Cell culture, blood and soil laboratories mix samples in capped 50 mL centrifuge tubes. Some must turn end over end, others only roll gently, and many need something between. They need a digital variable-angle tube rotator for eight tubes: a turning carrier whose axis can be tilted. One person loads it, sets the angle, speed and run time, reads speed and time in figures, and leaves it running, often overnight. Tubes are often loaded unevenly, and sometimes leak. The machine is wiped with 70% ethanol, and the carrier comes off for washing.

The maker is a laboratory equipment firm with an assembly hall and a general workshop. Its regular suppliers cover castings, extrusions, mouldings, machining, sheet work, springs, rubber, printing, electronics and finishing.

| Need | Target or limit |
|---|---|
| Yearly volume | 3,000 |
| Tubes, given | 8; body 29 to 30 mm, cap 35 mm, length 115 mm with cap |
| Speed | 15 to 60 rpm, even with four full tubes side by side and no others |
| Tilt | any angle from carrier upright (0°) to flat (90°); marks at most 15° apart |
| Hand force to load or remove a tube | 25 N at most |
| Hold on a tube, lengthwise | 4 N at least |
| Tilt, locked | holds against 25 N at any tube |
| Tilt, released and loaded | head does not sink by itself |
| Space swept with tubes, all tilts | 460 x 360 mm, 450 mm high |
| Mass without tubes | 5 kg at most |
| Supply | 100 to 240 V, IEC 60320 C13 cord, 50 W at most |
| Surroundings | 5 to 40 °C, dripping water (IP21) |
| Stability | stands on a 10° slope (IEC 61010-1) |

The designer's answer:

## What the tubes and hands ask

A full tube with cap weighs about 64 g, with its centre near 100 mm radius. Four side by side give 0.064 x 9.81 x 0.10 x 2.61 = 0.16 N m of imbalance. Weight and spin together pull a tube lengthwise with about 1 N, so the 4 N hold has a real margin.

Hands load the machine harder than mixing does. A 25 N push at 116.5 mm radius bends the shaft with 2.9 N m. At worst, 25 N on the top tube's cap acts 267 mm from the tilt axis and adds 6.7 N m to the head's own weight moment, estimated at 2.9 N m. The tilt lock must therefore hold 9.6 N m.

## Eight tubes on one disc

The tubes lie radially, caps outward, every 45°. Tips at 45 mm radius leave 7.4 mm between skirted neighbours; below about 35 mm they would touch. The caps reach 161 mm radius.

The shaft is 176 mm above the bench at 0°, so the caps clear the bench by 15 mm. They pass only 3 mm in front of the stand's floor, where a finger could be nipped. The rated torque presses a cap with 0.6 / 0.161 = 3.7 N, but the stall force isn't shown: the driver must limit it, or a guard must close the gap.

| Choice | Taken | Weighed against it | Why it loses |
|---|---|---|---|
| Tube layout | radial, 322 mm across | tubes end to end round the rim | about 360 mm across before any gap for fingers |
| Stand | two cheeks | one side arm | 38 N hung 92 mm off a 2 mm cheek leans the head about 1.4° |
| Electronics | in the tilting head | in the base | a second enclosure, which also raises the head |
| Rotor support | own shaft and bearings | disc on the gearmotor's 6 mm shaft | 3.5 N m gives 165 MPa, and the gearbox bearings take the couple |
| Tube holders | steel spring clips | moulded snap holders | plastic arms relax round tubes left in for days |

Putting the electronics in the head has a price: the display turns with the tilt and reads sideways at 90°. The panel faces the long side, so the user stands beside the disc. The mains inlet faces along the tilt axis, so the cord leaves level at every angle.

## Holding an angle without dropping the head

The head hangs on two pivots, 124 mm behind the disc's face and 45 mm below the shaft. Two M5 studs run in arc slots at 52.5 mm radius, and the slot ends stop them at 0° and 90°.

A knob tightened to 1 N m clamps with about 1 / (0.00054 + 0.16 x 0.006) = 670 N, as its thread and its wide hub both rub. With friction of 0.16 on both faces of the cheek, one lock holds 2 x 670 x 0.16 x 0.0525 = 11.3 N m.

With the knobs loose, two nested disc springs at each pivot keep 660 N on a 36 mm acetal friction disc. The two pivots drag with 2 x 660 x 0.16 x (0.016 + 0.005) = 4.4 N m, as the springs slip on their bush, at 5 mm radius, before the bush slips on the cheek. That is more than the 2.9 N m at 0°, so the loaded head stays. A single spring at each pivot would drag with 2.2 N m, and the head would sink below about 35°. The second makes every adjustment 2.2 N m heavier: from 0°, a push on the disc's upper edge, 179 mm above the pivots, takes (2.9 + 4.4) / 0.179 = 41 N, with the other hand on the stand. But the brief limits no tilting force and does ask that the head stay.

## Carrying the overhung disc

Two 12 x 24 x 6 mm bearings sit 18 mm apart. The push and the rotor's weight put about 220 N on the front one. The shaft's 10 mm nose sees 3.5 N m / 97 mm³ = 36 MPa at its shoulder, and about 47 MPa if the 25 N acts on a cap.

The shaft leaves through a 50 mm wide tab above the folded box. In 1.5 mm steel alone, 3.6 N m would give 190 MPa there, above the yield that soft DC01 may have. A 4 mm aluminium drive plate behind the tab brings this to about 43 MPa, even with the screw countersinks taken out, and leads the load to studs 144 mm apart.

A 24 V gearmotor rated 0.6 N m and 80 rpm drives through an Oldham coupling. It allows 1 mm of offset, which a folded motor bracket needs.

## Gripping a tube with bent strip

Each clip is 25 mm wide, in 0.8 mm spring steel. Flared lips let the tube in, and a vee in each leaf holds it. The vee's jaws lean only 10° and don't draw a tube in against friction, so it must be pressed home. I estimate 19 N a leaf, so with friction of 0.2 a tube slips at 2 x 19 x 0.2 = 7.6 N. The force depends strongly on the root bend, so the waist must be gauged in production.

## Keeping drips out of the box

The cover laps 12 mm down over the housing. A foam gasket closes the front joint, and a V-ring on the shaft wipes the front wall, which faces up under the tubes at 90°. The small bend reliefs at this wall's lower corners then face up too; they are still open and must be closed. The overlay is unbroken over the mode key, clear film closes display and lamps, and a foam ring seals the encoder. The rocker switch is bought sealed to IP65, as a plain one may let drips reach the mains.

## Pieces and processes at 3,000 a year

| Pieces | Material | Process | What it asks of the shape |
|---|---|---|---|
| Cradle, housing, rear plate | steel DC01, 2 and 1.5 mm | laser, fold, powder coat | one thickness each, bend reliefs, masked spots for clinched parts |
| Motor bracket | galvanised DX51D, 2 mm | laser, fold | round bends |
| Disc | stainless 304, 2 mm | laser, deburr, passivate | flat, holes wider than the sheet is thick |
| Drive plate | aluminium 5052, 4 mm | laser, countersink | flat |
| Clips, 24,000 | stainless 301, 0.8 mm | progressive stamping | bend radius of four thicknesses |
| Cover; knob, feet | ABS V0; ABS | injection moulding | draft, even walls |
| Friction discs, spacers, bushes, washers | acetal | injection moulding | simple parting |
| Lock knobs | phenolic | moulded over a steel screw | solid lobes |
| Shaft; hub, bearing block | stainless 303; aluminium 6061 | turning, then drilling or milling; journals ground | seats cut in one holding |
| Overlay, window; seals; treads | PET; foam; NBR | steel-rule die | flat outlines |
| Control board | FR4 | board making and soldering | screws near the controls |

The disc weighs about 0.96 kg. Aluminium would save 0.6 kg, but alkaline washing attacks it.

Bearings, motor, coupling, 24 V supply, inlet, switch, encoder, display and fasteners are bought.

## Building it from the drive outward

1. Clinch nuts, studs and standoffs into the coated housing.
2. Press the bearings onto the shaft, slide on the block, screw it to the drive plate and add the coupling.
3. Fit drive, supply and motor; then gasket, V-ring, hub and cross pin.
4. Wire the head and close the rear plate.
5. Equip the cover with film, switch, board, knob and inlet; plug it in, hook it at the front and screw the sides.
6. Put feet on the cradle. Press friction discs and spacers onto the standoffs, lower the head between the cheeks, and fit pivots and locks.
7. Screw clips to the disc and the disc to the hub.

## Against the brief

| Target | Verdict |
|---|---|
| 3,000 a year | processes chosen for it; not costed |
| Eight given tubes | places and clearances met; grip on 29 and 30 mm bodies to be tested |
| 15 to 60 rpm, uneven load | torque met, 0.6 against 0.16 N m; designed for 10 to 70 rpm, low speed to be tested |
| Tilt 0 to 90°, marks | met; marks every 5°, 7 mm apart, so the 9 mm pointer notch always shows one; every 10° it could be empty |
| 25 N to load or remove | met by calculation: loading and removal estimated at 16 N; with jaws leaning 19°, the tightest clip on a 30 mm tube would need about 26 N, and at 10° it needs about 26 x (sin 10° + 0.2 cos 10°) / (sin 19° + 0.2 cos 19°) = 19 N |
| 4 N lengthwise hold | to be tested; estimated 5 N at the weakest |
| Locked tilt | met by calculation, 11.3 N m from one lock against 9.6 |
| Released head stays | met by calculation, 4.4 N m of drag against 2.9 |
| Swept space | 412 x 322 mm, 398 mm high as drawn, within 460 x 360 x 450 mm; open until the wider feet are drawn |
| Mass | estimated at 4.5 kg as drawn, against 5; open until the feet's arms are added |
| Supply | met: 100 to 240 V, C14 inlet, 40 W |
| 5 to 40 °C, IP21 | to be tested once the bend reliefs are closed |
| 10° slope | to be tested; at 90° the weight moves toward the rear feet |
| Overnight runs | not shown; the maker of the brushed gearmotor must state its life, and a brushless one replace it if that is too short |
| Wiping with 70% ethanol | to be tested on the screwed-up cover; if its ABS crazes, another plastic is needed |
| Carrier off for washing | met: four M4 screws at the front free it |
| Speed and time set and read | display, knob and key are drawn; their software is still to be written |

Some weak spots remain. Pulling a tube from an upper clip can tip the machine at about 12 N, so the other hand must hold the disc, or the tube is first turned low. A hand may not be free, so safe loading with one hand is missed. The feet must stand further out on every side, on arms clear of the caps, until no clip's push or pull tips it at any tilt. The 460 mm leave little room for that: with treads 110 mm ahead of the cradle, the weight's 44 x 0.20 = 8.8 N m would just outdo a top clip's 19 x 0.43 = 8.2 N m at 45°, so the reach is still to be checked, and the mass against 5 kg. The model that follows doesn't have these arms yet. The angle marks carry no numbers, and must get them. The cradle has no earth bond of its own; the housing and rear plate, which surround the power supply, do. Whether IEC 61010-1 asks for one on the cradle must be settled before release. With the power off, a heavy side of the disc may sink, so the instructions must call for loading with the power on, when the driver brakes it.

To do next:

1. Settle the footing and try it with the stiffest clip and on a 10° slope.
2. Load the head, release it and see that it stays.
3. Drip water on the whole machine.
4. Gauge clips on 29 and 30 mm tubes.
5. Run four full tubes side by side at 15 rpm, at 5 and at 40 °C.

All five hold up the release; the fourth must be done before the clip tool is ordered.

design.py (build123d, millimetres) builds the pieces and their assembly, and ends with product, the parts list, where each made piece names the folder of its shop programs. Its other words: bodies: what moves as one, the first standing still; joins: how the copies of a body hold; joints: a tree, each at 0 in the pose drawn; after: joints that move first; holds_by: the pair that keeps a setting, or hand, or load; loose: taken away before the rest moves; flexible: thin and springy; stops: copies that meet at the end of a range; followers: pushed along until they touch; springs: their two ends; order: each copy with the way it comes from, and how far; show: about six seconds of the product at work; comes_out: pulls right out; along: threaded on before the wire is fixed; prop: only held or worked on; bends: pressed aside as the other moves; limbs: a latch, tab or flap that bends as part of its piece; yearly: how many are made in a year; spec: the ratings, loads, sizes and flows of such a product; turn: leaves its place by turning; harnesses: wires and cables with their ends, holds and runs, cut to length; fills: oil, gas, sand, potting or vacuum in a vessel, not drawn. Part 1 of 2:

FILE: design.py
"""Digital tilting tube rotator for eight 50 mL tubes, 10 to 70 rpm."""
from functools import cache
from math import cos, degrees, radians, sin, sqrt, tan

from build123d import *


TILT, PHASE = 26, 16

# Cradle: x from the toe, z from the underside; the far cheek is like the near one
CRADLE_L, CRADLE_W, CRADLE_T, CRADLE_BEND = 188, 186, 2, 1
CHEEK_FRONT, CHEEK_REAR, CHEEK_H, CHEEK_R = 47, 162, 133, 35
TOE_H, TOE_R, THROAT_R = 20, 9, 16
TOE_HOLES, TOE_HOLE_D = [(8, 10), (28, 10)], 5.5
PIVOT_X, PIVOT_Z, PIVOT_HOLE = 133.5, 111, 8.5
LOCK_R, SLOT_W, STUD_D = 52.5, 6.5, 5
POINTER_R, POINTER_D = 84, 9
FOOT_D, FOOT_H, FOOT_TOP, FOOT_NECK, FOOT_WALL = 40, 20, 13, 12, 2.5
FOOT_PLACES = [(x, y) for x in (18, CRADLE_L - 18) for y in (-76, 76)]
TREAD_D, TREAD_BORE, TREAD_T, TREAD_PROUD = 34, 10, 3, 1.5
WASHER_D, WASHER_T, SPACER_T = 22, 1.5, 4
SLEEVE_D, SLEEVE_L = 8, CRADLE_T - 0.2  # shorter than the cheek is thick, so that the pivot's spring presses on the cheek
FRICTION_D, FRICTION_RIM, SPRING_H, SPRING_T = 36, 3, 0.56, 0.5  # two disc springs nest at each pivot
STANDOFF_L, SPACER_BORE, LEAD_IN = 5, 7, 1  # the spacers are pressed onto the standoffs, and their lead-in springs the cheeks apart
LOCK_HUB_D, LOCK_HUB_H, LOCK_HEAD_H, LOCK_SINK, LOCK_TURN = 17, 5, 7, 3, 41

# Head: x along the shaft from the disc's face, z up when the shaft is level
HEAD_PIVOT = (124, -45)
BOX_FRONT, BOX_REAR, BOX_FLOOR, BOX_TOP, BOX_T = 28, 164.5, -133, -11, 1.5
BOX_HALF = CRADLE_W / 2 - CRADLE_T - SPACER_T
TAB_W, TAB_TOP, LIP, FLOOR_LIP_W = 50, 22, 17, 136
TICK_FROM, TICK_TO, TICK_W, TICK_DEPTH = 78, 84.5, 0.6, 0.3
NUT_HOLE, STANDOFF_HOLE, STUD_HOLE = 4.2, 7.1, 4  # self-clinching M3 nut, M5 standoff and M4 stud
REAR_SCREWS = [(y, z) for y in (-77, 77) for z in (-35, -115)] + [(0, BOX_FLOOR + 10)]
PLATE_EARTH, BOX_EARTH = (-50, -55), (60, -62)
VENTS = [(y, -70) for y in range(10, 59, 8)]
SUPPLY_AT, SUPPLY_SIZE, SUPPLY_PITCH = (86, 13), (82, 99, 30), 55
TERMINALS, TERMINAL_Z = {"L": -10, "N": -0.5, "E": 9, "-": 18.5, "+": 28}, 10
SUPPLY_SCREWS = [(SUPPLY_AT[0], SUPPLY_AT[1] + s * SUPPLY_PITCH / 2) for s in (-1, 1)]

# Cover, and the panel in it: u to the rear, v up the slope, from the overlay's middle
COVER_X, COVER_L, COVER_W, COVER_RIM, COVER_TOP, WALL, DRAFT = 96.5, 145, 180, -23, 79.5, 2.5, 1
SLOPE, CROWN_R, CROWN_H, RIDGE_R, SHOULDER_R, EDGE_R = 36, 330, 4.5, 11, 9, 3
PANEL_AT, PANEL_T, RAMP = (COVER_X, -33, 43.5), 2, 8
COVER_SCREWS, COVER_SCREW_Z = (COVER_X - 50, COVER_X + 50), -17.5
COVER_FRONT = COVER_X - COVER_L / 2
ARCH_W, GASKET_W, FOAM_T, SEAT_DRAFT = 24, 7, 2, 0.5  # closed-cell foam, squeezed by a third, seals the cover to the housing's front
RIB_T, RIB_DEPTH, HOOK_Y, HOOK_L, LEDGE_Y = 1.2, 7, 29, 6, 78  # four ribs rest on the housing; the front two hook behind its wall
INLET_AT, INLET_CUT, INLET_PITCH = (135, 30), (27.5, 31.5), 36  # IEC 60320 C14 with fuse drawer, in the far wall: the cord leaves level at every tilt
INLET_DEPTH, INLET_TABS = 19, {"L": (-7, 3), "N": (7, 3), "E": (0, -8)}
OVERLAY_W, OVERLAY_H, OVERLAY_R, OVERLAY_T, POCKET = 94, 89, 2, 0.25, 0.5
DISPLAY_AT, WINDOW, WINDOW_R, DISPLAY_SIZE = (-10, 13.5), (45, 17), 0.5, (49, 21)
LAMPS_AT, LAMP_HOLE, KEY_AT = [(-31, -6), (-31, -17)], 3.6, (6.5, -9.5)
KEY_D, KEY_HOLE, KEY_GAP = 6, 17, 0.05  # the key is pressed through the unbroken overlay
WINDOW_T, WINDOW_OUTLINE = 0.5, [(-37, 26.5), (-37, -23), (-25, -23), (-25, 1.5), (17, 1.5), (17, 26.5)]  # clear film under the overlay, over display and lamps
ROCKER_AT, ROCKER_CUT, OVERLAY_ROCKER = (-22, -34), (19.2, 13), (20.4, 14)
ROCKER_DEPTH, ROCKER_SWING, ROCKER_TABS = 11, 24, {"1": (3.5, 0), "2": (-3.5, 0)}
ROCKER_HALF, ROCKER_UNDER, ROCKER_FLOOR, TRUNNION_D, TRUNNION_L = 7, 2, -10, 2, 12
BLADE_L, BLADE_W, BLADE_T, BLADE_SLOPE = 12, 5, 0.4, 15
PLUNGER_D, PLUNGER_REACH, TOGGLE_SEAT, TOGGLE_WIRE, TOGGLE_L = 2.4, 7.5, 1, 0.4, 5  # the rocker's sprung plunger snaps over the contact blade's ridge
DOME_FLOOR, DOME_T, DOME_PRELOAD, STEM_PIP, STEM_COLLAR = 1, 0.045, 0.06, 0.6, 0.5  # key and encoder stand on snap domes, which hold their collars up
KEY_DOME, KEY_TRAVEL, PUSH_DOME, PUSH_TRAVEL = 8.5, 0.3, 10, 0.5
DETENTS, DETENT_Z, DETENT_BALL, DETENT_D, DETENT_WIRE, DETENT_L = 20, 4.5, 1.5, 1.4, 0.25, 3  # a sprung ball drops between the teeth of the encoder's shaft
SPINDLE_D, HALF_CLICK = 6, radians(180 / DETENTS)
DETENT_R = (SPINDLE_D * cos(HALF_CLICK) + sqrt(DETENT_BALL ** 2 - (SPINDLE_D * sin(HALF_CLICK)) ** 2)) / 2
KNOB_AT, KNOB_D, KNOB_H, KNOB_GAP, KNOB_FLUTES = (25, -33), 24, 12, 2, 30
KNOB_HUB, KNOB_SOCKET = 5.5, 12.5
ENCODER_H, BUSH_D, SEAL_D = 6.5, 7, 13  # a foam ring seals the encoder to the panel
DISPLAY_CUT, DISPLAY_H, SINK_D = [size + 1 for size in WINDOW], 7, 6
OVERLAY_BORES = [(KNOB_AT, BUSH_D + 2), *[(lamp, LAMP_HOLE) for lamp in LAMPS_AT]]
PANEL_BORES = [(KNOB_AT, BUSH_D + 0.6), (KEY_AT, KEY_HOLE), *[(lamp, LAMP_HOLE) for lamp in LAMPS_AT]]
POST_D, POST_H, PILOT_D, PILOT_L, BOARD_T = 6, 7.8, 2.3, 8.5, 1.6  # moulded bosses, drilled for thread-forming screws
POSTS = [(-40, 28), (40, 28), (-40, -11), (40, -39), (5, -30)]
BOARD_OUTLINE = [(-45, 33), (-45, -22), (-2, -22), (-2, -44), (45, -44), (45, 33)]
BOARD_DEPTH = PANEL_T + POST_H

# Rotor
DISC_D, DISC_T, PLACES = 280, 2, 8
RINGS = [(123, 32), (110, 32), (83, 28), (70, 28)]  # radius and count of the clearance holes for M3
CLIP_R, CLIP_PITCH = (RINGS[0][0] + RINGS[1][0]) / 2, RINGS[0][0] - RINGS[1][0]
CLIP_HOLES = [p.position for radius, _ in RINGS[:2] for p in PolarLocations(radius, PLACES)]
CLIP_W, CLIP_T, CLIP_BEND, LIP_R = 25, 0.8, 3.2, 4
CLIP_BITE, CLIP_FREE = 0.3, 1.5  # each leaf is bent 1.5 degrees further than it sits on a tube, and presses with 19 N
FLANK, JAW, JAW_L, FLARE, FLARE_L = 12, 10, 9.5, 48, 8.5
TUBE_D, TUBE_L, CAP_D, CAP_H, CONE_H, NECK_THREAD = 29.3, 115, 35, 13, 15, 31.5  # 50 mL centrifuge tube
TUBE_AXIS, TUBE_TIP, GRADUATION, CAP_RIBS = 30, 45, 8.5, 40
HUB_D, HUB_T, HUB_PCD, NECK_D, HUB_L, HUB_SET = 45, 8, 32, 22, 21.5, 15

# Drive, by depth behind the disc's face
BACKING_T, BACKING_W, BACKING_FLOOR, BACKING_TOP = 4, 160, -80, -19  # the drive plate leads the rotor's moment to the housing's corners
PLATE_STUDS, BRACKET_STUDS = [(y, z) for y in (-72, 72) for z in (-27, -72)], [(-15, -44), (15, -44)]
BRACKET_T, BRACKET_W, BRACKET_FLOOR, BRACKET_TOP, BRACKET_FOOT = 2, 50, -31, 14, -54
TIE_X, TIE_Y, TIE_BRIDGE = 65, 14, 10  # the mains wires are tied under the bracket, through its floor
BLOCK_AT, BLOCK_D, BLOCK_L, BLOCK_BORE, BLOCK_PCD, BLOCK_TAP, BLOCK_SINK = BOX_FRONT + BOX_T + BACKING_T, 40, 26, 20, 32, 14, 9.4
BEARING_BORE, BEARING_D, BEARING_W, BEARING_PITCH = 12, 24, 6, 18
JOURNAL_D, SEAT_D = BEARING_BORE + 0.005, BEARING_D + 0.01  # k5, ground, and H7: the bearings are pressed onto the shaft and slide into the block
SEAT_L = BEARING_PITCH + BEARING_W + 0.1  # the outer rings lie between the block's shoulder and the drive plate
NOSE_D, COLLAR_D, TAIL_D, SHAFT_HOLE, PLAY, CHAMFER = 10, 15, 8, 14, 0.03, 0.5
COUPLING_AT, COUPLING_L, COUPLING_HUB, COUPLING_SETS = BLOCK_AT + BLOCK_L + 1, 23, 8, (4, 19)  # Oldham: it takes up the bracket's offset
SHAFT_FROM, SHOULDER_AT, SHAFT_TO = -4, DISC_T + HUB_L, COUPLING_AT + COUPLING_HUB - 0.5
COLLAR_FROM, COLLAR_TO = BLOCK_AT + BEARING_W, BLOCK_AT + BEARING_PITCH
PIN_D, PIN_L, PIN_AT, FLAT, FLAT_L = 2, 16, DISC_T / 2 - 0.3, 0.5, 5.5
NOTCH_L, NOTCH_W, DISC_BORE = PIN_L + 2, 2.4, NOSE_D + 0.3
SHAFT_FLATS = [(NOSE_D, HUB_SET), (TAIL_D, COUPLING_AT + COUPLING_SETS[0])]
MOTOR_DROP, MOTOR_PCD, MOTOR_L, MOTOR_SHAFT_L = 7, 31, 64, 21
MOTOR_AT = COUPLING_AT + COUPLING_L - (COUPLING_HUB - 0.5) + MOTOR_SHAFT_L  # each shaft ends 0.5 short of the coupling's disc
BLOCK_SCREWS = [(p.position.X, p.position.Y) for p in PolarLocations(BLOCK_PCD / 2, 4, 45)]
MOTOR_SCREWS = [(MOTOR_PCD / 2 * cos(radians(a)), MOTOR_PCD / 2 * sin(radians(a)) - MOTOR_DROP) for a in (0, 180, 240, 300)]

ON, UNDER = (Align.CENTER, Align.CENTER, Align.MIN), (Align.CENTER, Align.CENTER, Align.MAX)
FLIP = Rot(180, 0, 0)
SLOPED = Pos(PANEL_AT) * Rot(SLOPE, 0, 0)
BALL_SEAT = Pos(0, 0, DETENT_Z) * Rot(0, 0, 45) * Rot(0, 90, 0) * Pos(0, 0, DETENT_R)  # z points along the detent's spring, to a corner of the encoder
SIDES = [Rot(90, 0, 0), Rot(-90, 0, 0)]  # z points out of the near and the far side
COVER_SCREW_PLACES = [Pos(x, 0, COVER_SCREW_Z) * side * Pos(0, 0, COVER_W / 2) for side in SIDES for x in COVER_SCREWS]
FAR_WALL = Pos(INLET_AT[0], COVER_W / 2 - (INLET_AT[1] - COVER_RIM) * tan(radians(DRAFT)), INLET_AT[1]) * Rot(90, 180, 0)  # z points out at the inlet


def folded(points, thickness, radius):
    """Section of a bent sheet: points run along its middle, radius is the inner one."""
    with BuildSketch() as section:
        with BuildLine():
            FilletPolyline(*points, radius=radius + thickness / 2)
        trace(line_width=thickness)
    return section.sketch


def toward(point, length, angle):
    return point[0] + length * cos(radians(angle)), point[1] + length * sin(radians(angle))


def across(x):
    """The plane across the shaft at x, with y and z as its axes."""
    return Plane.YZ.offset(x)


# ---------------------------------------------------------------- stand

def make_cradle():
    half, middle = (CRADLE_W - CRADLE_T) / 2, CRADLE_T / 2
    inset = degrees((SLOT_W - STUD_D) / 2 / LOCK_R)  # the slot's ends stop the studs at 0 and 90 degrees
    with BuildPart() as cradle:
        with BuildSketch(Plane.YZ):
            add(folded([(-half, CHEEK_H), (-half, middle), (half, middle), (half, CHEEK_H)], CRADLE_T, CRADLE_BEND))
        extrude(amount=CRADLE_L)
        with BuildSketch(Plane.XZ) as cheek:
            Polygon((0, 0), (CRADLE_L, 0), (CRADLE_L, TOE_H), (CHEEK_REAR, TOE_H), (CHEEK_REAR, CHEEK_H),
                    (CHEEK_FRONT, CHEEK_H), (CHEEK_FRONT, TOE_H), (0, TOE_H), align=None)
            fillet(cheek.vertices().group_by(Axis.Y)[1].sort_by(Axis.X)[1:3], THROAT_R)
            fillet(cheek.vertices().filter_by(lambda v: v.Y > 1 and not 1 < v.X < CRADLE_L - 1), TOE_R)
            fillet(cheek.vertices().group_by(Axis.Y)[-1], CHEEK_R)
            with Locations((PIVOT_X, PIVOT_Z)):
                Circle(PIVOT_HOLE / 2, mode=Mode.SUBTRACT)
            with Locations((PIVOT_X - POINTER_R, PIVOT_Z)):
                Circle(POINTER_D / 2, mode=Mode.SUBTRACT)
            SlotArc(Edge.make_circle(LOCK_R, Plane((PIVOT_X, PIVOT_Z, 0)), 180 + inset, 270 - inset), SLOT_W, mode=Mode.SUBTRACT)
            with Locations(*TOE_HOLES):
                Circle(TOE_HOLE_D / 2, mode=Mode.SUBTRACT)
        extrude(amount=CRADLE_W, both=True, mode=Mode.INTERSECT)
        with Locations(*FOOT_PLACES):
            Hole(5.5 / 2)
    return cradle.part


def make_foot():
    rim, seat, ceiling = FOOT_D / 2, TREAD_T, FOOT_TOP - FOOT_WALL
    with BuildPart() as foot:
        with BuildSketch(Plane.XZ) as section:
            Polygon((2.95, ceiling), (rim - FOOT_WALL - 0.6, ceiling), (rim - FOOT_WALL - 0.2, TREAD_PROUD), (rim - 0.3, TREAD_PROUD), (rim, FOOT_TOP),
                    (FOOT_NECK / 2 + 0.2, FOOT_TOP), (FOOT_NECK / 2, FOOT_H), (3.02, FOOT_H), (2.95, FOOT_TOP), align=None)
            levels = section.vertices().group_by(Axis.Y)
            fillet([levels[0].sort_by(Axis.X)[-1], levels[2].sort_by(Axis.X)[1]], 0.8)
        revolve(axis=Axis.Z)
        with BuildSketch(-Plane.XY.offset(ceiling)):  # ribs that carry the tread
            with PolarLocations(11.5, 8):
                Rectangle(13, 1.6)
        extrude(amount=ceiling - seat, taper=1)
    return foot.part


def make_tread():
    return make_washer(TREAD_D, TREAD_BORE, TREAD_T)


def make_washer(outside, bore, thickness):
    with BuildPart() as washer:
        Cylinder(outside / 2, thickness, align=ON)
        Hole(bore / 2)
    return washer.part


def make_spacer():
    with BuildPart() as spacer:
        Cylinder(WASHER_D / 2, SPACER_T, align=ON)
        chamfer(spacer.edges().group_by(Axis.Z)[-1], LEAD_IN)
        Hole(SPACER_BORE / 2)
    return spacer.part


def make_friction_disc():
    """The pivot's spacer: it bears on housing and cheek with its rim only."""
    bore, hub, rim, edge = SPACER_BORE / 2, SPACER_BORE / 2 + 2, FRICTION_D / 2 - FRICTION_RIM, FRICTION_D / 2
    face = [(bore, 0.3), (hub, 0.3), (hub + 0.5, 1), (rim - 0.5, 1), (rim, 0)]
    with BuildPart() as disc:
        with BuildSketch(Plane.XZ):
            Polygon(*face, (edge, 0), (edge, SPACER_T - LEAD_IN), (edge - LEAD_IN, SPACER_T), *[(r, SPACER_T - z) for r, z in face[::-1]], align=None)
        revolve(axis=Axis.Z)
    return disc.part


def make_lock_washer():
    return make_washer(WASHER_D, 5.3, WASHER_T)


def make_pivot_bush():
    with BuildPart() as bush:
        Cylinder(WASHER_D / 2, WASHER_T, align=ON)
        Cylinder(SLEEVE_D / 2, SLEEVE_L, align=UNDER)
        Hole(5.3 / 2)
    return bush.part


def make_lock_knob():
    with BuildPart() as knob:
        Cone(LOCK_HUB_D / 2 - 0.2, LOCK_HUB_D / 2, LOCK_HUB_H, align=ON)
        with BuildSketch(Plane.XY.offset(LOCK_HUB_H)) as lobes:
            RegularPolygon(9.5, 3, major_radius=False)
            fillet(lobes.vertices(), 6)
        extrude(amount=LOCK_HEAD_H, taper=2)
        fillet(knob.edges().group_by(Axis.Z)[-1], 1.2)
        with Locations((0, 0, LOCK_SINK)):
            add(make_lock_stud(), mode=Mode.SUBTRACT)
    return knob.part


# ---------------------------------------------------------------- housing

def scale_ticks():
    """Ends of the angle scale's ticks, one for each 5 degrees; those between the tens are shorter."""
    return [[toward(HEAD_PIVOT, r, 180 + angle) for r in (TICK_FROM + angle % 10 / 2, TICK_TO)] for angle in range(0, 91, 5)]


def make_housing():
    front, rear, side, floor = BOX_FRONT + BOX_T / 2, BOX_REAR - BOX_T / 2, BOX_HALF - BOX_T / 2, BOX_FLOOR + BOX_T / 2
    bend, relief, lip = 2 * BOX_T, 2 * BOX_T + 0.3, BOX_HALF - LIP
    with BuildPart() as housing:
        with BuildSketch(Plane.XY.offset(BOX_FLOOR)):  # front, sides and their rear lips
            add(folded([(rear, -lip), (rear, -side), (front, -side), (front, side), (rear, side), (rear, lip)], BOX_T, BOX_T))
        extrude(amount=BOX_TOP - BOX_FLOOR)
        with Locations((BOX_FRONT, 0, BOX_FLOOR)):  # corner reliefs
            Box(2 * bend, 3 * BOX_HALF, 2 * relief, mode=Mode.SUBTRACT)
        with BuildSketch(Plane.XZ):  # floor and its rear lip
            add(folded([(front, BOX_FLOOR + 10), (front, floor), (rear, floor), (rear, BOX_FLOOR + LIP)], BOX_T, BOX_T))
        pan = extrude(amount=BOX_HALF, both=True, mode=Mode.PRIVATE)
        with BuildSketch(Plane.XY.offset(BOX_FLOOR)):
            with Locations((BOX_FRONT, 0)):
                Rectangle(2 * bend, 2 * (BOX_HALF - relief), align=(Align.MIN, Align.CENTER))
                Rectangle(BOX_REAR - BOX_FRONT, FLOOR_LIP_W, align=(Align.MIN, Align.CENTER))
            with Locations(((BOX_FRONT + BOX_REAR) / 2, 0)):
                Rectangle(BOX_REAR - BOX_FRONT - 2 * relief, 2 * (BOX_HALF - BOX_T - 0.4))
        add(pan & extrude(amount=LIP, mode=Mode.PRIVATE))
        with BuildSketch(across(BOX_FRONT)) as tab:
            with Locations((0, BOX_TOP)):
                Rectangle(TAB_W, TAB_TOP - BOX_TOP, align=(Align.CENTER, Align.MIN))
            fillet(tab.vertices().group_by(Axis.Y)[-1], 5)
        extrude(amount=BOX_T)
        with BuildSketch(across(BOX_FRONT)):
            Circle(SHAFT_HOLE / 2)
            with Locations(*PLATE_STUDS, *BRACKET_STUDS):
                Circle(STUD_HOLE / 2)
        extrude(amount=BOX_T, mode=Mode.SUBTRACT)
        with BuildSketch(across(BOX_REAR)):
            with Locations(*REAR_SCREWS):
                Circle(NUT_HOLE / 2)
        extrude(amount=-BOX_T, mode=Mode.SUBTRACT)
        with BuildSketch(Plane.XZ):
            with Locations(HEAD_PIVOT, toward(HEAD_PIVOT, LOCK_R, -90)):
                Circle(STANDOFF_HOLE / 2)
            with Locations(*[(x, COVER_SCREW_Z) for x in COVER_SCREWS]):
                Circle(NUT_HOLE / 2)
        extrude(amount=BOX_HALF, both=True, mode=Mode.SUBTRACT)
        with BuildSketch(Plane.XY.offset(BOX_FLOOR)):
            with Locations(*SUPPLY_SCREWS):
                Circle(3.4 / 2)
            with Locations(BOX_EARTH):
                Circle(STUD_HOLE / 2)
        extrude(amount=BOX_T, mode=Mode.SUBTRACT)
        with BuildSketch(Plane.XZ.offset(BOX_HALF)):
            for start, end in scale_ticks():
                SlotArc(Edge.make_line(start, end), TICK_W)
        extrude(amount=-TICK_DEPTH, mode=Mode.SUBTRACT)
    return housing.part


def make_rear_plate():
    with BuildPart() as plate:
        with BuildSketch() as outline:
            with Locations((0, BOX_FLOOR)):
                Rectangle(2 * BOX_HALF, COVER_RIM - 0.5 - BOX_FLOOR, align=(Align.CENTER, Align.MIN))
            fillet(outline.vertices(), 2)
            with Locations(*REAR_SCREWS):
                Circle(3.4 / 2, mode=Mode.SUBTRACT)
            with Locations(PLATE_EARTH):
                Circle(STUD_HOLE / 2, mode=Mode.SUBTRACT)
            with Locations(*VENTS):
                SlotOverall(36, 2.5, rotation=90, mode=Mode.SUBTRACT)
        extrude(amount=BOX_T)
    return plate.part


@cache
def cover_form(inset):
    """The cover's body, inset from its outer skin: drafted walls, crowned slope and top, a flat for the panel."""
    sink = PANEL_T + POCKET if inset else 0
    with BuildPart() as form:
        with BuildSketch(Plane.XY.offset(COVER_RIM)):
            with Locations((COVER_X, 0)):
                Rectangle(COVER_L - 2 * inset, COVER_W - 2 * inset)
        extrude(amount=COVER_TOP - COVER_RIM + 5, taper=DRAFT)
        for centre in (SLOPED * Pos(0, 0, CROWN_H - CROWN_R), Pos(COVER_X, 0, COVER_TOP - CROWN_R)):
            with Locations(centre):
                Cylinder(CROWN_R - inset, 3 * COVER_W, rotation=(90, 0, 0), mode=Mode.INTERSECT)
        upper = lambda: form.edges().filter_by(lambda e: e.center().Z > COVER_RIM + 1)
        fillet(upper().filter_by(lambda e: abs(e.center().X - COVER_X) < 20 and abs(e.center().Y) < 70), RIDGE_R - inset)
        fillet(upper().filter_by(lambda e: abs(e.center().X - COVER_X) > 60 and abs(e.center().Y) < 70), SHOULDER_R - inset)
        fillet(upper().filter_by(lambda e: abs(e.center().Y) > 80), EDGE_R - 0.8 * inset)
        end = OVERLAY_H / 2 + 1.5 + inset / 4
        with BuildSketch(Plane(SLOPED * Plane.YZ.location)):
            Polygon((-end, POCKET - sink), (end, POCKET - sink), (end + 1.5 * RAMP, POCKET - sink + 6), (-end - 1.5 * RAMP, POCKET - sink + 6), align=None)
        extrude(amount=COVER_L, both=True, mode=Mode.SUBTRACT)
    return form.part


def boss():
    """A boss for the board, from its seat up into the panel; its upper side lies along the mould's pull."""
    height = POST_H + 1
    flare, lean = height * tan(radians(DRAFT)), height * tan(radians(SLOPE + DRAFT))
    with BuildPart() as post:
        with BuildSketch():
            RectangleRounded(POST_D, POST_D, 2)
        with BuildSketch(Plane.XY.offset(height)):
            with Locations((0, lean / 2)):
                RectangleRounded(POST_D + 2 * flare, POST_D + lean, 2)
        loft(ruled=True)
    return post.part


@cache
def cover_room():
    """The room inside the cover, round its ribs and bosses."""
    inner, back = COVER_FRONT + WALL, BOX_FRONT + BOX_T + 0.1
    with BuildPart() as ribs:
        with BuildSketch(Plane.XY.offset(BOX_TOP - HOOK_L)):
            with Locations((inner, -HOOK_Y), (inner, HOOK_Y)):
                Rectangle(2 * RIB_DEPTH, RIB_T)
        extrude(amount=COVER_TOP - COVER_RIM, taper=-SEAT_DRAFT)
        with BuildSketch(Plane.XZ):  # the hooks' lead-in draws the cover onto its gasket
            Polygon((0, BOX_TOP), (0, BOX_TOP - HOOK_L), (back + 1.2, BOX_TOP - HOOK_L), (back, BOX_TOP - HOOK_L / 2), (back, BOX_TOP), align=None)
        extrude(amount=COVER_W, both=True, mode=Mode.SUBTRACT)
        with BuildSketch(Plane.XY.offset(BOX_TOP)):
            with Locations((BOX_REAR + 2, -LEDGE_Y), (BOX_REAR + 2, LEDGE_Y)):
                Rectangle(RIB_DEPTH + 1, RIB_T)
        extrude(amount=COVER_TOP - COVER_RIM, taper=-SEAT_DRAFT)
    with BuildPart() as room:
        add(cover_form(WALL))
        with BuildSketch(Plane.XY.offset(COVER_RIM)):  # the gasket's seat has less draft than the wall
            with Locations((inner - 0.05, 0)):
                Rectangle(WALL, 2 * (HOOK_Y - 2), align=(Align.MIN, Align.CENTER))
        extrude(amount=TAB_TOP + 1 - COVER_RIM, taper=SEAT_DRAFT)
        add(ribs.part, mode=Mode.SUBTRACT)
        with Locations(*[SLOPED * Pos(*post, -BOARD_DEPTH) for post in POSTS]):
            add(boss(), mode=Mode.SUBTRACT)
    return room.part


def make_cover():
    with BuildPart() as cover:
        add(cover_form(0))
        add(cover_room(), mode=Mode.SUBTRACT)
        with BuildSketch(Plane(SLOPED)):
            RectangleRounded(OVERLAY_W + 0.5, OVERLAY_H + 0.5, 2)
        extrude(amount=POCKET + 0.2, taper=-45, mode=Mode.SUBTRACT)
        with BuildSketch(Plane(SLOPED).offset(-WINDOW_T)):
            Polygon(*WINDOW_OUTLINE, align=None)
        extrude(amount=WINDOW_T, taper=-45, mode=Mode.SUBTRACT)
        with BuildSketch(Plane(SLOPED)):
            add(panel_holes(DISPLAY_CUT, ROCKER_CUT, PANEL_BORES))
        extrude(amount=-PANEL_T, mode=Mode.SUBTRACT)
        with BuildSketch(Plane(SLOPED).offset(-BOARD_DEPTH)):
            with Locations(*POSTS):
                Circle(PILOT_D / 2)
        extrude(amount=PILOT_L, mode=Mode.SUBTRACT)
        with BuildSketch(across(COVER_FRONT)):
            add(arch(ARCH_W))
        extrude(amount=2 * WALL, mode=Mode.SUBTRACT)
        with BuildSketch(Plane(FAR_WALL)):
            RectangleRounded(*INLET_CUT, 1)
            with GridLocations(INLET_PITCH, 0, 2, 1):
                Circle(3.4 / 2)
        extrude(amount=2 * WALL, both=True, mode=Mode.SUBTRACT)
        with Locations(*COVER_SCREW_PLACES):
            CounterSinkHole(3.4 / 2, SINK_D / 2, 2 * WALL, 90)
    return cover.part


def arch(width):
    """Round over the shaft, and open down to the cover's rim."""
    with BuildSketch() as opening:
        Circle(width / 2)
        Polygon((-width / 2 - 1, COVER_RIM), (width / 2 + 1, COVER_RIM), (width / 2, 0), (-width / 2, 0), align=None)
    return opening.sketch


def make_gasket():
    with BuildPart() as gasket:
        with BuildSketch() as outline:
            add(arch(ARCH_W + 2 * GASKET_W))
            with Locations((0, COVER_RIM)):
                Rectangle(2 * BOX_HALF, GASKET_W, align=(Align.CENTER, Align.MIN))
            add(arch(ARCH_W), mode=Mode.SUBTRACT)
            fillet(outline.vertices().filter_by(lambda v: v.Y < -1), 1)
        extrude(amount=FOAM_T)
    return gasket.part


def panel_holes(window, rocker, bores):
    with BuildSketch() as holes:
        with Locations(DISPLAY_AT):
            RectangleRounded(*window, WINDOW_R)
        with Locations(ROCKER_AT):
            RectangleRounded(*rocker, WINDOW_R)
        for place, diameter in bores:
            with Locations(place):
                Circle(diameter / 2)
    return holes.sketch


def make_overlay():
    with BuildPart() as overlay:
        with BuildSketch():
            RectangleRounded(OVERLAY_W, OVERLAY_H, OVERLAY_R)
            add(panel_holes(WINDOW, OVERLAY_ROCKER, OVERLAY_BORES), mode=Mode.SUBTRACT)
        extrude(amount=OVERLAY_T)
    return overlay.part


def make_window():
    with BuildPart() as window:
        with BuildSketch() as outline:
            Polygon(*WINDOW_OUTLINE, align=None)
            fillet(outline.vertices(), WINDOW_R)
        extrude(amount=WINDOW_T)
    return window.part


def make_encoder_seal():
    return make_washer(SEAL_D, BUSH_D, FOAM_T)


def knurl(diameter, count=18, depth=0.25):
    """Section of a straight knurl; a 6 mm control shaft has 18 teeth."""
    with BuildSketch() as teeth:
        Polygon(*[toward((0, 0), diameter / 2 - depth * (k % 2), 180 / count * k) for k in range(2 * count)], align=None)
    return teeth.sketch


def make_knob():
    rim, top, dome = KNOB_D / 2, KNOB_D / 2 - 0.8, 2.5
    with BuildPart() as knob:
        for inset, mode in ((0, Mode.ADD), (2, Mode.SUBTRACT)):
            with BuildSketch(Plane.XZ):
                with BuildLine():
                    Polyline((0, KNOB_H + dome - inset), (0, 0), (rim - inset, 0), (top - inset, KNOB_H - inset / 2))
                    TangentArc((0, KNOB_H + dome - inset), (top - inset, KNOB_H - inset / 2), tangent=(1, 0))
                make_face()
            revolve(axis=Axis.Z, mode=mode)
        with Locations((0, 0, KNOB_HUB)):  # hub, splined for the encoder's shaft
            Cone(4, 4.1, KNOB_SOCKET - KNOB_HUB + 0.5, align=ON)
        with BuildSketch(Plane.XY.offset(KNOB_HUB)):
            add(knurl(6.02))
        extrude(amount=KNOB_SOCKET - KNOB_HUB, taper=0.55, mode=Mode.SUBTRACT)
        with PolarLocations(rim + 0.25, KNOB_FLUTES):
            with Locations(Pos(0, 0, 1) * Rot(0, -4, 0)):
                Cylinder(0.9, KNOB_H + dome, align=ON, mode=Mode.SUBTRACT)
    return knob.part


def make_board():
    with BuildPart() as board:
        with BuildSketch() as outline:
            Polygon(*BOARD_OUTLINE, align=None)
            fillet(outline.vertices(), 2)
            with Locations(*POSTS):
                Circle(3.2 / 2, mode=Mode.SUBTRACT)
            with Locations(KNOB_AT), GridLocations(0, 11.2, 1, 2):  # for the encoder's lugs
                SlotOverall(2.8, 1.5, mode=Mode.SUBTRACT)
        extrude(amount=BOARD_T)
    return board.part


# ---------------------------------------------------------------- drive and rotor

def make_drive_plate():
    with BuildPart() as plate:
        with BuildSketch() as outline:
            with Locations((0, BACKING_FLOOR)):
                Rectangle(BACKING_W, BACKING_TOP - BACKING_FLOOR, align=(Align.CENTER, Align.MIN))
                Rectangle(TAB_W, TAB_TOP - BACKING_FLOOR, align=(Align.CENTER, Align.MIN))
            fillet(outline.vertices(), 5)
            Circle(BLOCK_BORE / 2, mode=Mode.SUBTRACT)
            with Locations(*PLATE_STUDS, *BRACKET_STUDS):
                Circle(4.8 / 2, mode=Mode.SUBTRACT)
        extrude(amount=BACKING_T)
        with Locations(*[Pos(place) * FLIP for place in BLOCK_SCREWS]):
            CounterSinkHole(4.5 / 2, BLOCK_SINK / 2, BACKING_T, 90)
    return plate.part


def make_bracket():
    front, rear, floor = BLOCK_AT + BRACKET_T / 2, MOTOR_AT - BRACKET_T / 2, BRACKET_FLOOR + BRACKET_T / 2
    with BuildPart() as bracket:
        with BuildSketch(Plane.XZ):
            add(folded([(front, BRACKET_FOOT), (front, floor), (rear, floor), (rear, BRACKET_TOP)], BRACKET_T, BRACKET_T))
        extrude(amount=BRACKET_W / 2, both=True)
        ends = bracket.edges().filter_by(Axis.X).group_by(Axis.Z)
        fillet(ends[0] + ends[-1], 4)
        with BuildSketch(across(BLOCK_AT)):
            with Locations(*BRACKET_STUDS):
                Circle(4.5 / 2)
        extrude(amount=BRACKET_T, mode=Mode.SUBTRACT)
        with BuildSketch(Plane.XY.offset(BRACKET_FLOOR)):
            with Locations((TIE_X, 0)), GridLocations(TIE_BRIDGE, 2 * TIE_Y, 2, 2):
                SlotOverall(6, 2.5, rotation=90)
        extrude(amount=BRACKET_T, mode=Mode.SUBTRACT)
        with BuildSketch(across(MOTOR_AT)):
            Circle(12.3 / 2)
            with Locations(*MOTOR_SCREWS):
                Circle(3.4 / 2)
        extrude(amount=-BRACKET_T, mode=Mode.SUBTRACT)
    return bracket.part


def make_bearing_block():
    with BuildPart() as block:
        Cylinder(BLOCK_D / 2, BLOCK_L, align=ON)
        Hole(BLOCK_BORE / 2)
        Cylinder(SEAT_D / 2, SEAT_L, align=ON, mode=Mode.SUBTRACT)
        chamfer(block.edges().filter_by(GeomType.CIRCLE).group_by(Axis.Z)[0], CHAMFER)
        with Locations(*BLOCK_SCREWS):
            Cylinder(4 / 2, BLOCK_TAP, align=ON, mode=Mode.SUBTRACT)
            Cylinder(3.3 / 2, BLOCK_TAP + 3, align=ON, mode=Mode.SUBTRACT)
    return block.part


def make_shaft():
    with BuildPart() as shaft:
        for diameter, start, end in ((NOSE_D - PLAY, SHAFT_FROM, SHOULDER_AT), (BEARING_BORE - PLAY, SHOULDER_AT, BLOCK_AT), (JOURNAL_D, BLOCK_AT, COUPLING_AT),
                                     (COLLAR_D, COLLAR_FROM, COLLAR_TO), (TAIL_D - PLAY, COUPLING_AT, SHAFT_TO)):
            with Locations((0, 0, start)):
                Cylinder(diameter / 2, end - start, align=ON)
        ends = shaft.edges().filter_by(GeomType.CIRCLE).group_by(Axis.Z)
        chamfer([*ends[0], *ends[-1], ends[-2].sort_by(SortBy.RADIUS)[-1]], CHAMFER)
        for diameter, depth in SHAFT_FLATS:
            with Locations((diameter / 2 - FLAT, 0, depth)):
                Box(2, diameter, FLAT_L, align=(Align.MIN, Align.CENTER, Align.CENTER), mode=Mode.SUBTRACT)
        with Locations((0, 0, PIN_AT)):
            Cylinder(PIN_D / 2, PIN_L, rotation=(0, 90, 0), mode=Mode.SUBTRACT)
    return shaft.part


def make_hub():
    with BuildPart() as hub:
        Cylinder(HUB_D / 2, HUB_T, align=ON)
        Cylinder(NECK_D / 2, HUB_L, align=ON)
        levels = hub.edges().filter_by(GeomType.CIRCLE)
        chamfer(levels.filter_by(lambda e: e.radius > NECK_D / 2 + 1 or e.center().Z > HUB_T + 1), CHAMFER)
        Hole(NOSE_D / 2)
        with PolarLocations(HUB_PCD / 2, 4):
            Hole(4 / 2)
        with Locations(Pos(0, 0, HUB_SET - DISC_T) * Rot(0, 90, 0)):
            Cylinder(4 / 2, NECK_D, align=ON, mode=Mode.SUBTRACT)
    return hub.part


def make_disc():
    with BuildPart() as disc:
        with BuildSketch():
            Circle(DISC_D / 2)
            Circle(DISC_BORE / 2, mode=Mode.SUBTRACT)
            SlotOverall(NOTCH_L, NOTCH_W, mode=Mode.SUBTRACT)
            with PolarLocations(HUB_PCD / 2, 4):
                Circle(4.5 / 2, mode=Mode.SUBTRACT)
            for ring in RINGS:
                with PolarLocations(*ring):
                    Circle(3.4 / 2, mode=Mode.SUBTRACT)
        extrude(amount=DISC_T)
    return disc.part


def clip_leaf():
    """Middle line of one leaf, from its root to its lip; flank and jaw press on the tube."""
    reach = ((TUBE_D + CLIP_T) / 2 - CLIP_BITE) / cos(radians(FLANK + JAW) / 2)
    knee = toward((0, TUBE_AXIS), reach, (JAW - FLANK) / 2)
    root = (knee[0] - (knee[1] - CLIP_T / 2) * tan(radians(FLANK)), CLIP_T / 2)
    waist = toward(knee, JAW_L, 90 + JAW)
    return [root, knee, waist, toward(waist, FLARE_L, 90 - FLARE)]


def make_clip():
    leaf = clip_leaf()
    with BuildPart() as clip:
        with BuildSketch(Plane.YZ):
            add(folded([(-y, z) for y, z in leaf[::-1]] + leaf, CLIP_T, CLIP_BEND))
        extrude(amount=CLIP_W / 2, both=True)
        fillet(clip.edges().filter_by(GeomType.LINE).group_by(Axis.Z)[-2], LIP_R)
        with GridLocations(CLIP_PITCH, 0, 2, 1):
            Hole(3.4 / 2)
    return clip.part


# ---------------------------------------------------------------- bought parts

def make_screw(d, length, head, height, drive):
    """A socket head (ISO 4762) if drive is a key size, else a pan head with a cross (ISO 7045)."""
    with BuildPart() as screw:
        Cylinder(d / 2, length, align=UNDER)
        Cylinder(head / 2, height, align=ON)
        fillet(screw.edges().group_by(Axis.Z)[-1], height / (10 if drive else 2))
        add(recess(height, drive), mode=Mode.SUBTRACT)
    return screw.part


def recess(top, key):
    with BuildPart() as socket:
        with BuildSketch(Plane.XY.offset(top)):
            if key:
                RegularPolygon(key / 2, 6, major_radius=False)
            else:
                Rectangle(3, 0.7)
                Rectangle(0.7, 3)
        extrude(amount=-(0.6 * key or 1.3))
    return socket.part


def make_sunk_screw(d, length, head, drive):
    with BuildPart() as screw:
        Cylinder(d / 2, length, align=UNDER)
        Cone(d / 2, head / 2, (head - d) / 2, align=UNDER)
        add(recess(0, drive), mode=Mode.SUBTRACT)
    return screw.part


def make_set_screw():
    with BuildPart() as screw:
        Cylinder(4 / 2, 6, align=UNDER)
        chamfer(screw.edges().group_by(Axis.Z)[0], 0.45)
        add(recess(0, 2), mode=Mode.SUBTRACT)
    return screw.part


def make_nut(d, flats, height):
    with BuildPart() as nut:
        with BuildSketch():
            RegularPolygon(flats / 2, 6, major_radius=False)
            Circle(d / 2, mode=Mode.SUBTRACT)
        extrude(amount=height)
    return nut.part


def make_hex_bolt(d, length, flats, height):
    with BuildPart() as bolt:
        with BuildSketch():
            RegularPolygon(flats / 2, 6, major_radius=False)
        extrude(amount=height)
        Cylinder(d / 2, length, align=UNDER)
    return bolt.part


def make_lock_stud():
    return make_hex_bolt(STUD_D, 12, 8, 3.5)


def make_lock_nut(d, flats, height, whole):
    with BuildPart() as nut:
        add(make_nut(d, flats, height))
        add(make_washer(flats - 0.4, d, whole))
    return nut.part


def make_clinch_nut():
    with BuildPart() as nut:
        Cylinder(6.3 / 2, 1.5, align=ON)
        Cylinder(NUT_HOLE / 2, 0.9, align=UNDER)
        Hole(3 / 2)
    return nut.part


def make_rod(d, length):
    with BuildPart() as rod:
        Cylinder(d / 2, length, align=ON)
    return rod.part


def make_insert():
    with BuildPart() as insert:
        Cylinder(6 / 2, 8, align=UNDER)
        Hole(5 / 2)
    return insert.part


def make_disc_spring():
    with BuildPart() as spring:
        with BuildSketch(Plane.XZ):
            Polygon((2.6, SPRING_H - SPRING_T), (5, 0), (5, SPRING_T), (2.6, SPRING_H), align=None)
        revolve(axis=Axis.Z)
    return spring.part


def make_v_ring():
    """V-12A as fitted, 4.5 wide: it turns with the shaft, and its lip wipes the housing's front."""
    bore = 0.97 * BEARING_BORE / 2  # it is stretched onto the shaft
    with BuildPart() as ring:
        with BuildSketch(Plane.XZ):
            Polygon((bore, 0), (8.5, 0), (9.5, 2.2), (7.2, 2.6), (10, 4), (10, 4.5), (9.4, 4.5), (bore, 3.2), align=None)
        revolve(axis=Axis.Z)
    return ring.part


def make_coupling():
    with BuildPart() as coupling:
        Cylinder(20 / 2, COUPLING_L, align=ON)
        Cylinder(TAIL_D / 2, COUPLING_HUB, align=ON, mode=Mode.SUBTRACT)
        with Locations((0, 0, COUPLING_L)):
            Cylinder(6 / 2, COUPLING_HUB, align=UNDER, mode=Mode.SUBTRACT)
        with Locations(*[Pos(0, 0, z) * Rot(0, 90, 0) for z in COUPLING_SETS]):
            Cylinder(4 / 2, 10, align=ON, mode=Mode.SUBTRACT)
    return coupling.part


def make_gearmotor():
    """37 mm spur gearbox with an offset shaft, motor and Hall sensor; origin on the shaft, at the mounting face."""
    with BuildPart() as motor:
        with Locations((0, -MOTOR_DROP)):
            Cylinder(37 / 2, 24, align=ON)
            Cylinder(33 / 2, MOTOR_L, align=ON)
        with Locations((0, -MOTOR_DROP, MOTOR_L - 4)):  # JST PH 6 socket
            Box(20, 16, 6, align=(Align.MIN, Align.CENTER, Align.CENTER))
        Cylinder(12 / 2, 6, align=UNDER)
        Cylinder(6.05 / 2, 12, mode=Mode.SUBTRACT)
        with Locations(*MOTOR_SCREWS):
            Cylinder(3 / 2, 6, align=ON, mode=Mode.SUBTRACT)
    return motor.part


def make_motor_shaft():
    with BuildPart() as shaft:
        Cylinder(6 / 2, MOTOR_SHAFT_L + 6, align=ON)
        with Locations((3 - FLAT, 0, 14)):
            Box(3, 6, 13, align=(Align.MIN, Align.CENTER, Align.MIN), mode=Mode.SUBTRACT)
    return shaft.part


def stem_foot():
    """The collar that keeps a stem in its switch, and under it the pip that presses the dome."""
    with BuildPart() as foot:
        Cylinder(BUSH_D / 2, STEM_COLLAR, align=UNDER)
        Cylinder(2 / 2, STEM_COLLAR + STEM_PIP, align=UNDER)
    return foot.part


def collar_top(travel):
    return DOME_FLOOR + travel + DOME_T + STEM_PIP + STEM_COLLAR


def make_dome(diameter, travel):
    rise = travel + DOME_PRELOAD
    with BuildPart() as dome:
        with BuildSketch(Plane.XZ):
            with BuildLine():
                under = TangentArc((0, rise), (diameter / 2, 0), tangent=(1, 0))
                over = TangentArc((0, rise + DOME_T), (diameter / 2, DOME_T), tangent=(1, 0))
                Line(under @ 0, over @ 0)
                Line(under @ 1, over @ 1)
            make_face()
        revolve(axis=Axis.Z)
    return dome.part


def make_ball():
    with BuildPart() as ball:
        Sphere(DETENT_BALL / 2)
    return ball.part


def make_encoder():
    with BuildPart() as encoder:
        add(make_switch_body(ENCODER_H, 11.5, SPINDLE_D + 0.05, PUSH_DOME, PUSH_TRAVEL))
        with Locations(BALL_SEAT * Pos(0, 0, DETENT_BALL / 2 + DETENT_L)):
            Cylinder(DETENT_BALL / 2 + 0.025, DETENT_L + 2 * DETENT_BALL, align=UNDER, mode=Mode.SUBTRACT)
    return encoder.part


def make_encoder_shaft():
    length, teeth = BOARD_DEPTH + KNOB_GAP + KNOB_SOCKET - collar_top(PUSH_TRAVEL), ENCODER_H - collar_top(PUSH_TRAVEL)
    with BuildPart() as shaft:
        add(stem_foot())
        with BuildSketch():
            add(knurl(SPINDLE_D, DETENTS, 0.4))
        extrude(amount=teeth)
        with Locations((0, 0, teeth)):
            Cylinder(SPINDLE_D / 2, length - 9 - teeth, align=ON)
        with BuildSketch(Plane.XY.offset(length - 9)):
            add(knurl(SPINDLE_D))
        extrude(amount=9)
        with Locations((0, 0, length)):  # the slit makes its halves spring in the knob
            Box(1, 7, 8, align=UNDER, mode=Mode.SUBTRACT)
    return shaft.part


def make_supply():
    length, width, height = SUPPLY_SIZE
    with BuildPart() as supply:
        Box(length, width, height, align=ON)
        with Locations((0, -width / 2, 2 * TERMINAL_Z)):  # step of the terminal block, with its five screws
            Box(length, 22, height, align=ON, mode=Mode.SUBTRACT)
        with Locations(*[(x, 5 - width / 2, 2 * TERMINAL_Z) for x in TERMINALS.values()]):
            Cylinder(5.5 / 2, 2, align=UNDER, mode=Mode.SUBTRACT)
        with GridLocations(0, SUPPLY_PITCH, 1, 2):
            Cylinder(3 / 2, 6, align=ON, mode=Mode.SUBTRACT)
    return supply.part


def make_inlet():
    with BuildPart() as inlet:
        with BuildSketch():
            RectangleRounded(INLET_PITCH + 8, 34, 4)
            with GridLocations(INLET_PITCH, 0, 2, 1):
                Circle(3.4 / 2, mode=Mode.SUBTRACT)
        extrude(amount=3)
        with BuildSketch():
            RectangleRounded(INLET_CUT[0] - 0.5, INLET_CUT[1] - 0.5, 2)
        extrude(amount=-INLET_DEPTH)
        with BuildSketch(Plane.XY.offset(3)):
            Polygon((-12.2, -3), (12.2, -3), (12.2, 8.5), (7.5, 13.3), (-7.5, 13.3), (-12.2, 8.5), align=None)
        extrude(amount=-17, mode=Mode.SUBTRACT)
        with Locations((-7, 3, -14), (7, 3, -14)):
            Box(2, 4, 13, align=ON)
        with Locations((0, 7, -14)):  # the earth pin makes first
            Box(2, 4, 16, align=ON)
        with Locations(*[(*tab, -INLET_DEPTH) for tab in INLET_TABS.values()]):
            Box(0.8, 4.8, 7, align=UNDER)
        with Locations((0, -10, 3)):  # fuse drawer
            Box(24, 9, 1, align=ON)
    return inlet.part


def make_rocker_body():
    with BuildPart() as body:
        Box(21, 15, 2, align=ON)
        with BuildSketch():
            RectangleRounded(19, 12.8, 0.5)
        extrude(amount=-ROCKER_DEPTH)
        with BuildSketch(Plane.XZ):  # snap barbs
            grip = -PANEL_T - OVERLAY_T
            Polygon((-10.1, grip), (-9.5, grip - 5), (9.5, grip - 5), (10.1, grip), align=None)
        extrude(amount=3, both=True)
        with Locations(*[(*tab, -ROCKER_DEPTH) for tab in ROCKER_TABS.values()]):
            Box(0.8, 4.8, 6, align=UNDER)
        lean = radians(ROCKER_SWING / 2)
        with Locations((0, 0, -ROCKER_UNDER * cos(lean) - ROCKER_HALF * sin(lean))):  # the ledge that stops the rocker
            Box(16.4, 10.4, 8, align=ON, mode=Mode.SUBTRACT)
        with Locations((0, 0, ROCKER_FLOOR)):
            Box(BLADE_L + 0.1, BLADE_W + 0.1, ROCKER_DEPTH, align=ON, mode=Mode.SUBTRACT)
        Cylinder(TRUNNION_D / 2 + 0.025, TRUNNION_L + 0.1, rotation=(90, 0, 0), mode=Mode.SUBTRACT)
    return body.part


def make_rocker():
    with BuildPart() as rocker:
        with BuildSketch(Plane.XZ):
            with BuildLine():
                RadiusArc((-ROCKER_HALF, 3.6), (ROCKER_HALF, 3.6), -16)
                RadiusArc((ROCKER_HALF, 3.6), (ROCKER_HALF, -ROCKER_UNDER), 7.9)
                Line((ROCKER_HALF, -ROCKER_UNDER), (-ROCKER_HALF, -ROCKER_UNDER))
                RadiusArc((-ROCKER_HALF, -ROCKER_UNDER), (-ROCKER_HALF, 3.6), 7.9)
            make_face()
        extrude(amount=5, both=True)
        Cylinder(TRUNNION_D / 2, TRUNNION_L, rotation=(90, 0, 0))
        Cylinder(PLUNGER_D / 2 + 1, PLUNGER_REACH, align=UNDER)
        with Locations((0, 0, TOGGLE_SEAT)):
            Cylinder(PLUNGER_D / 2 + 0.05, ROCKER_DEPTH, align=UNDER, mode=Mode.SUBTRACT)
    return rocker.part

def make_plunger():
    with BuildPart() as plunger:
        Cylinder(PLUNGER_D / 2, PLUNGER_REACH + TOGGLE_SEAT - TOGGLE_L, align=ON)
        Sphere(PLUNGER_D / 2)
    return plunger.part


def make_blade():
    lean, slope, foot = radians(ROCKER_SWING / 2), radians(BLADE_SLOPE), ROCKER_FLOOR + BLADE_T / 2
    ridge = -(PLUNGER_REACH * cos(lean + slope) + (PLUNGER_D + BLADE_T) / 2) / cos(slope)
    run = (ridge - foot) / tan(slope)
    with BuildPart() as blade:
        with BuildSketch(Plane.XZ):
            add(folded([(-BLADE_L / 2, foot), (-run, foot), (0, ridge), (run, foot), (BLADE_L / 2, foot)], BLADE_T, BLADE_T))
        extrude(amount=BLADE_W / 2, both=True)
    return blade.part


def make_switch_body(height, bush, bore, dome, travel):
    """12 mm square body of the encoder or the key, with the dome's chamber and the bore that guides its stem."""
    with BuildPart() as body:
        Box(12, 12, height, align=ON)
        Cylinder(BUSH_D / 2, bush, align=ON)
        with Locations((0, 0, DOME_FLOOR)):
            Cylinder(bore / 2, bush, align=ON, mode=Mode.SUBTRACT)
            Cylinder(dome / 2 + 0.05, collar_top(travel) - DOME_FLOOR, align=ON, mode=Mode.SUBTRACT)
    return body.part


def make_key():
    with BuildPart() as key:
        add(stem_foot())
        Cylinder(5 / 2, 3, align=ON)
        with Locations((0, 0, 3)):
            Cylinder(KEY_D / 2, BOARD_DEPTH - KEY_GAP - collar_top(KEY_TRAVEL) - 3, align=ON)
        fillet(key.edges().group_by(Axis.Z)[-1], 1.5)
    return key.part


def make_display():
    with BuildPart() as display:
        Box(*DISPLAY_SIZE, DISPLAY_H, align=ON)
    return display.part


def make_lamp():
    with BuildPart() as lamp:
        Cylinder(4.5 / 2, 6, align=ON)
        Cylinder(3 / 2, BOARD_DEPTH - WINDOW_T - 0.5, align=ON)
        fillet(lamp.edges().group_by(Axis.Z)[-1], 1.3)
    return lamp.part


def make_tube(skirt):
    r, top = TUBE_D / 2, TUBE_L - 1.5
    with BuildPart() as tube:
        with BuildSketch(Plane.XZ):
            Polygon((0, 0), (3, 0), (r, CONE_H), (r, top), (r - 1, top), (r - 1, CONE_H + 0.4), (2.5, 1), (0, 1), align=None)
            if skirt:
                Polygon((r - 1, 0), (r, 0), (r, CONE_H), (r - 1, CONE_H), align=None)
            with Locations((r, top)):  # threaded neck
                Rectangle(NECK_THREAD / 2 - r, 10, align=(Align.MIN, Align.MAX))
        revolve(axis=Axis.Z)
        with BuildSketch(Plane.XZ.rotated((0, 0, 100))):  # a tick for each 5 mL
            with Locations(*[(r, CONE_H + 2 + k * GRADUATION) for k in range(10)]):
                Rectangle(0.4, 0.5)
        revolve(axis=Axis.Z, revolution_arc=45, mode=Mode.SUBTRACT)
    return tube.part


def make_cap():
    with BuildPart() as cap:
        Cylinder(CAP_D / 2 - 0.5, CAP_H, align=UNDER)
        chamfer(cap.edges().group_by(Axis.Z)[-1], 0.7)
        with BuildSketch(Plane.XY.offset(-CAP_H)):
            add(knurl(CAP_D - 0.1, CAP_RIBS, 0.35))
        extrude(amount=CAP_H - 1)
        with Locations((0, 0, -CAP_H)):
            Cylinder(CAP_D / 2, 1, align=ON)
            Cylinder(NECK_THREAD / 2, CAP_H - 1.5, align=ON, mode=Mode.SUBTRACT)
        Cone(0.8, 1.6, 0.4, align=UNDER, mode=Mode.SUBTRACT)
    return cap.part


# ---------------------------------------------------------------- places

CRADLE = Pos(0, 0, FOOT_H)
PIVOT = CRADLE * Pos(PIVOT_X, 0, PIVOT_Z)
HEAD = PIVOT * Rot(0, TILT, 0) * Pos(-HEAD_PIVOT[0], 0, -HEAD_PIVOT[1])
PANEL = HEAD * SLOPED
BOARD = PANEL * Pos(0, 0, -BOARD_DEPTH)  # its top face
DRIVE = HEAD * Plane.YZ.location  # z is the depth behind the disc's face
SHAFT = DRIVE * Rot(0, 0, 180 - PHASE)
FACE = SHAFT * FLIP  # z points out of the disc
PLATE = DRIVE * Pos(0, 0, BOX_REAR)
FLOOR = HEAD * Pos(0, 0, BOX_FLOOR)
FEET = [Pos(x, y) for x, y in FOOT_PLACES]
PIVOTS = [HEAD * Pos(HEAD_PIVOT[0], 0, HEAD_PIVOT[1]) * side * Pos(0, 0, BOX_HALF) for side in SIDES]
LOCKS = [HEAD * Pos(HEAD_PIVOT[0], 0, HEAD_PIVOT[1] - LOCK_R) * side * Pos(0, 0, BOX_HALF) for side in SIDES]
LOCK_KNOBS = [p * Pos(0, 0, SPACER_T + CRADLE_T + WASHER_T) * Rot(0, 0, LOCK_TURN + 2 * TILT) for p in LOCKS]
SPOKES = [FACE * Rot(0, 0, 360 / PLACES * k) for k in range(PLACES)]
TUBES = [p * Pos(TUBE_TIP, 0, TUBE_AXIS) * Rot(0, 90, 0) for p in SPOKES]
HUB_SCREWS = [FACE * p for p in PolarLocations(HUB_PCD / 2, 4)]
EARTHS = [PLATE * Pos(*PLATE_EARTH, BOX_T) * FLIP, FLOOR * Pos(BOX_EARTH)]
SUPPLY = FLOOR * Pos(*SUPPLY_AT, BOX_T)
INLET = HEAD * FAR_WALL * Rot(-DRAFT, 0, 0)
INLET_SCREWS = [INLET * Pos(side * INLET_PITCH / 2, 0) for side in (-1, 1)]
ROCKER = PANEL * Pos(*ROCKER_AT, OVERLAY_T)
TOGGLE = ROCKER * Rot(0, ROCKER_SWING / 2, 0)
DETENT = BOARD * Pos(KNOB_AT) * BALL_SEAT
KNOB = PANEL * Pos(*KNOB_AT, KNOB_GAP)
SET_SCREWS = [SHAFT * Pos(d / 2 - FLAT + 6, 0, z) * Rot(0, 90, 0) for d, z in [*SHAFT_FLATS, (6, COUPLING_AT + COUPLING_SETS[1])]]


def up(height):
    return Pos(0, 0, height)


def copies(piece, places, lift=0):
    return [place * up(lift) * piece for place in places]


if __name__ == "__main__":
    bearings = [DRIVE * up(z) for z in (BLOCK_AT, COLLAR_TO)]
    studs = [DRIVE * Pos(*p, BOX_FRONT) for p in PLATE_STUDS + BRACKET_STUDS]
    motor_screws = [DRIVE * Pos(*p, MOTOR_AT - BRACKET_T) * FLIP for p in MOTOR_SCREWS]
    short_screw = make_screw(3, 6, 5.5, 3, 2.5)
    assembly = Compound(children=[
        CRADLE * make_cradle(),  # Cradle-1
        *copies(make_foot(), FEET),  # Foot
        *copies(make_tread(), FEET),  # Tread
        *copies(make_insert(), FEET, FOOT_H),  # Foot insert
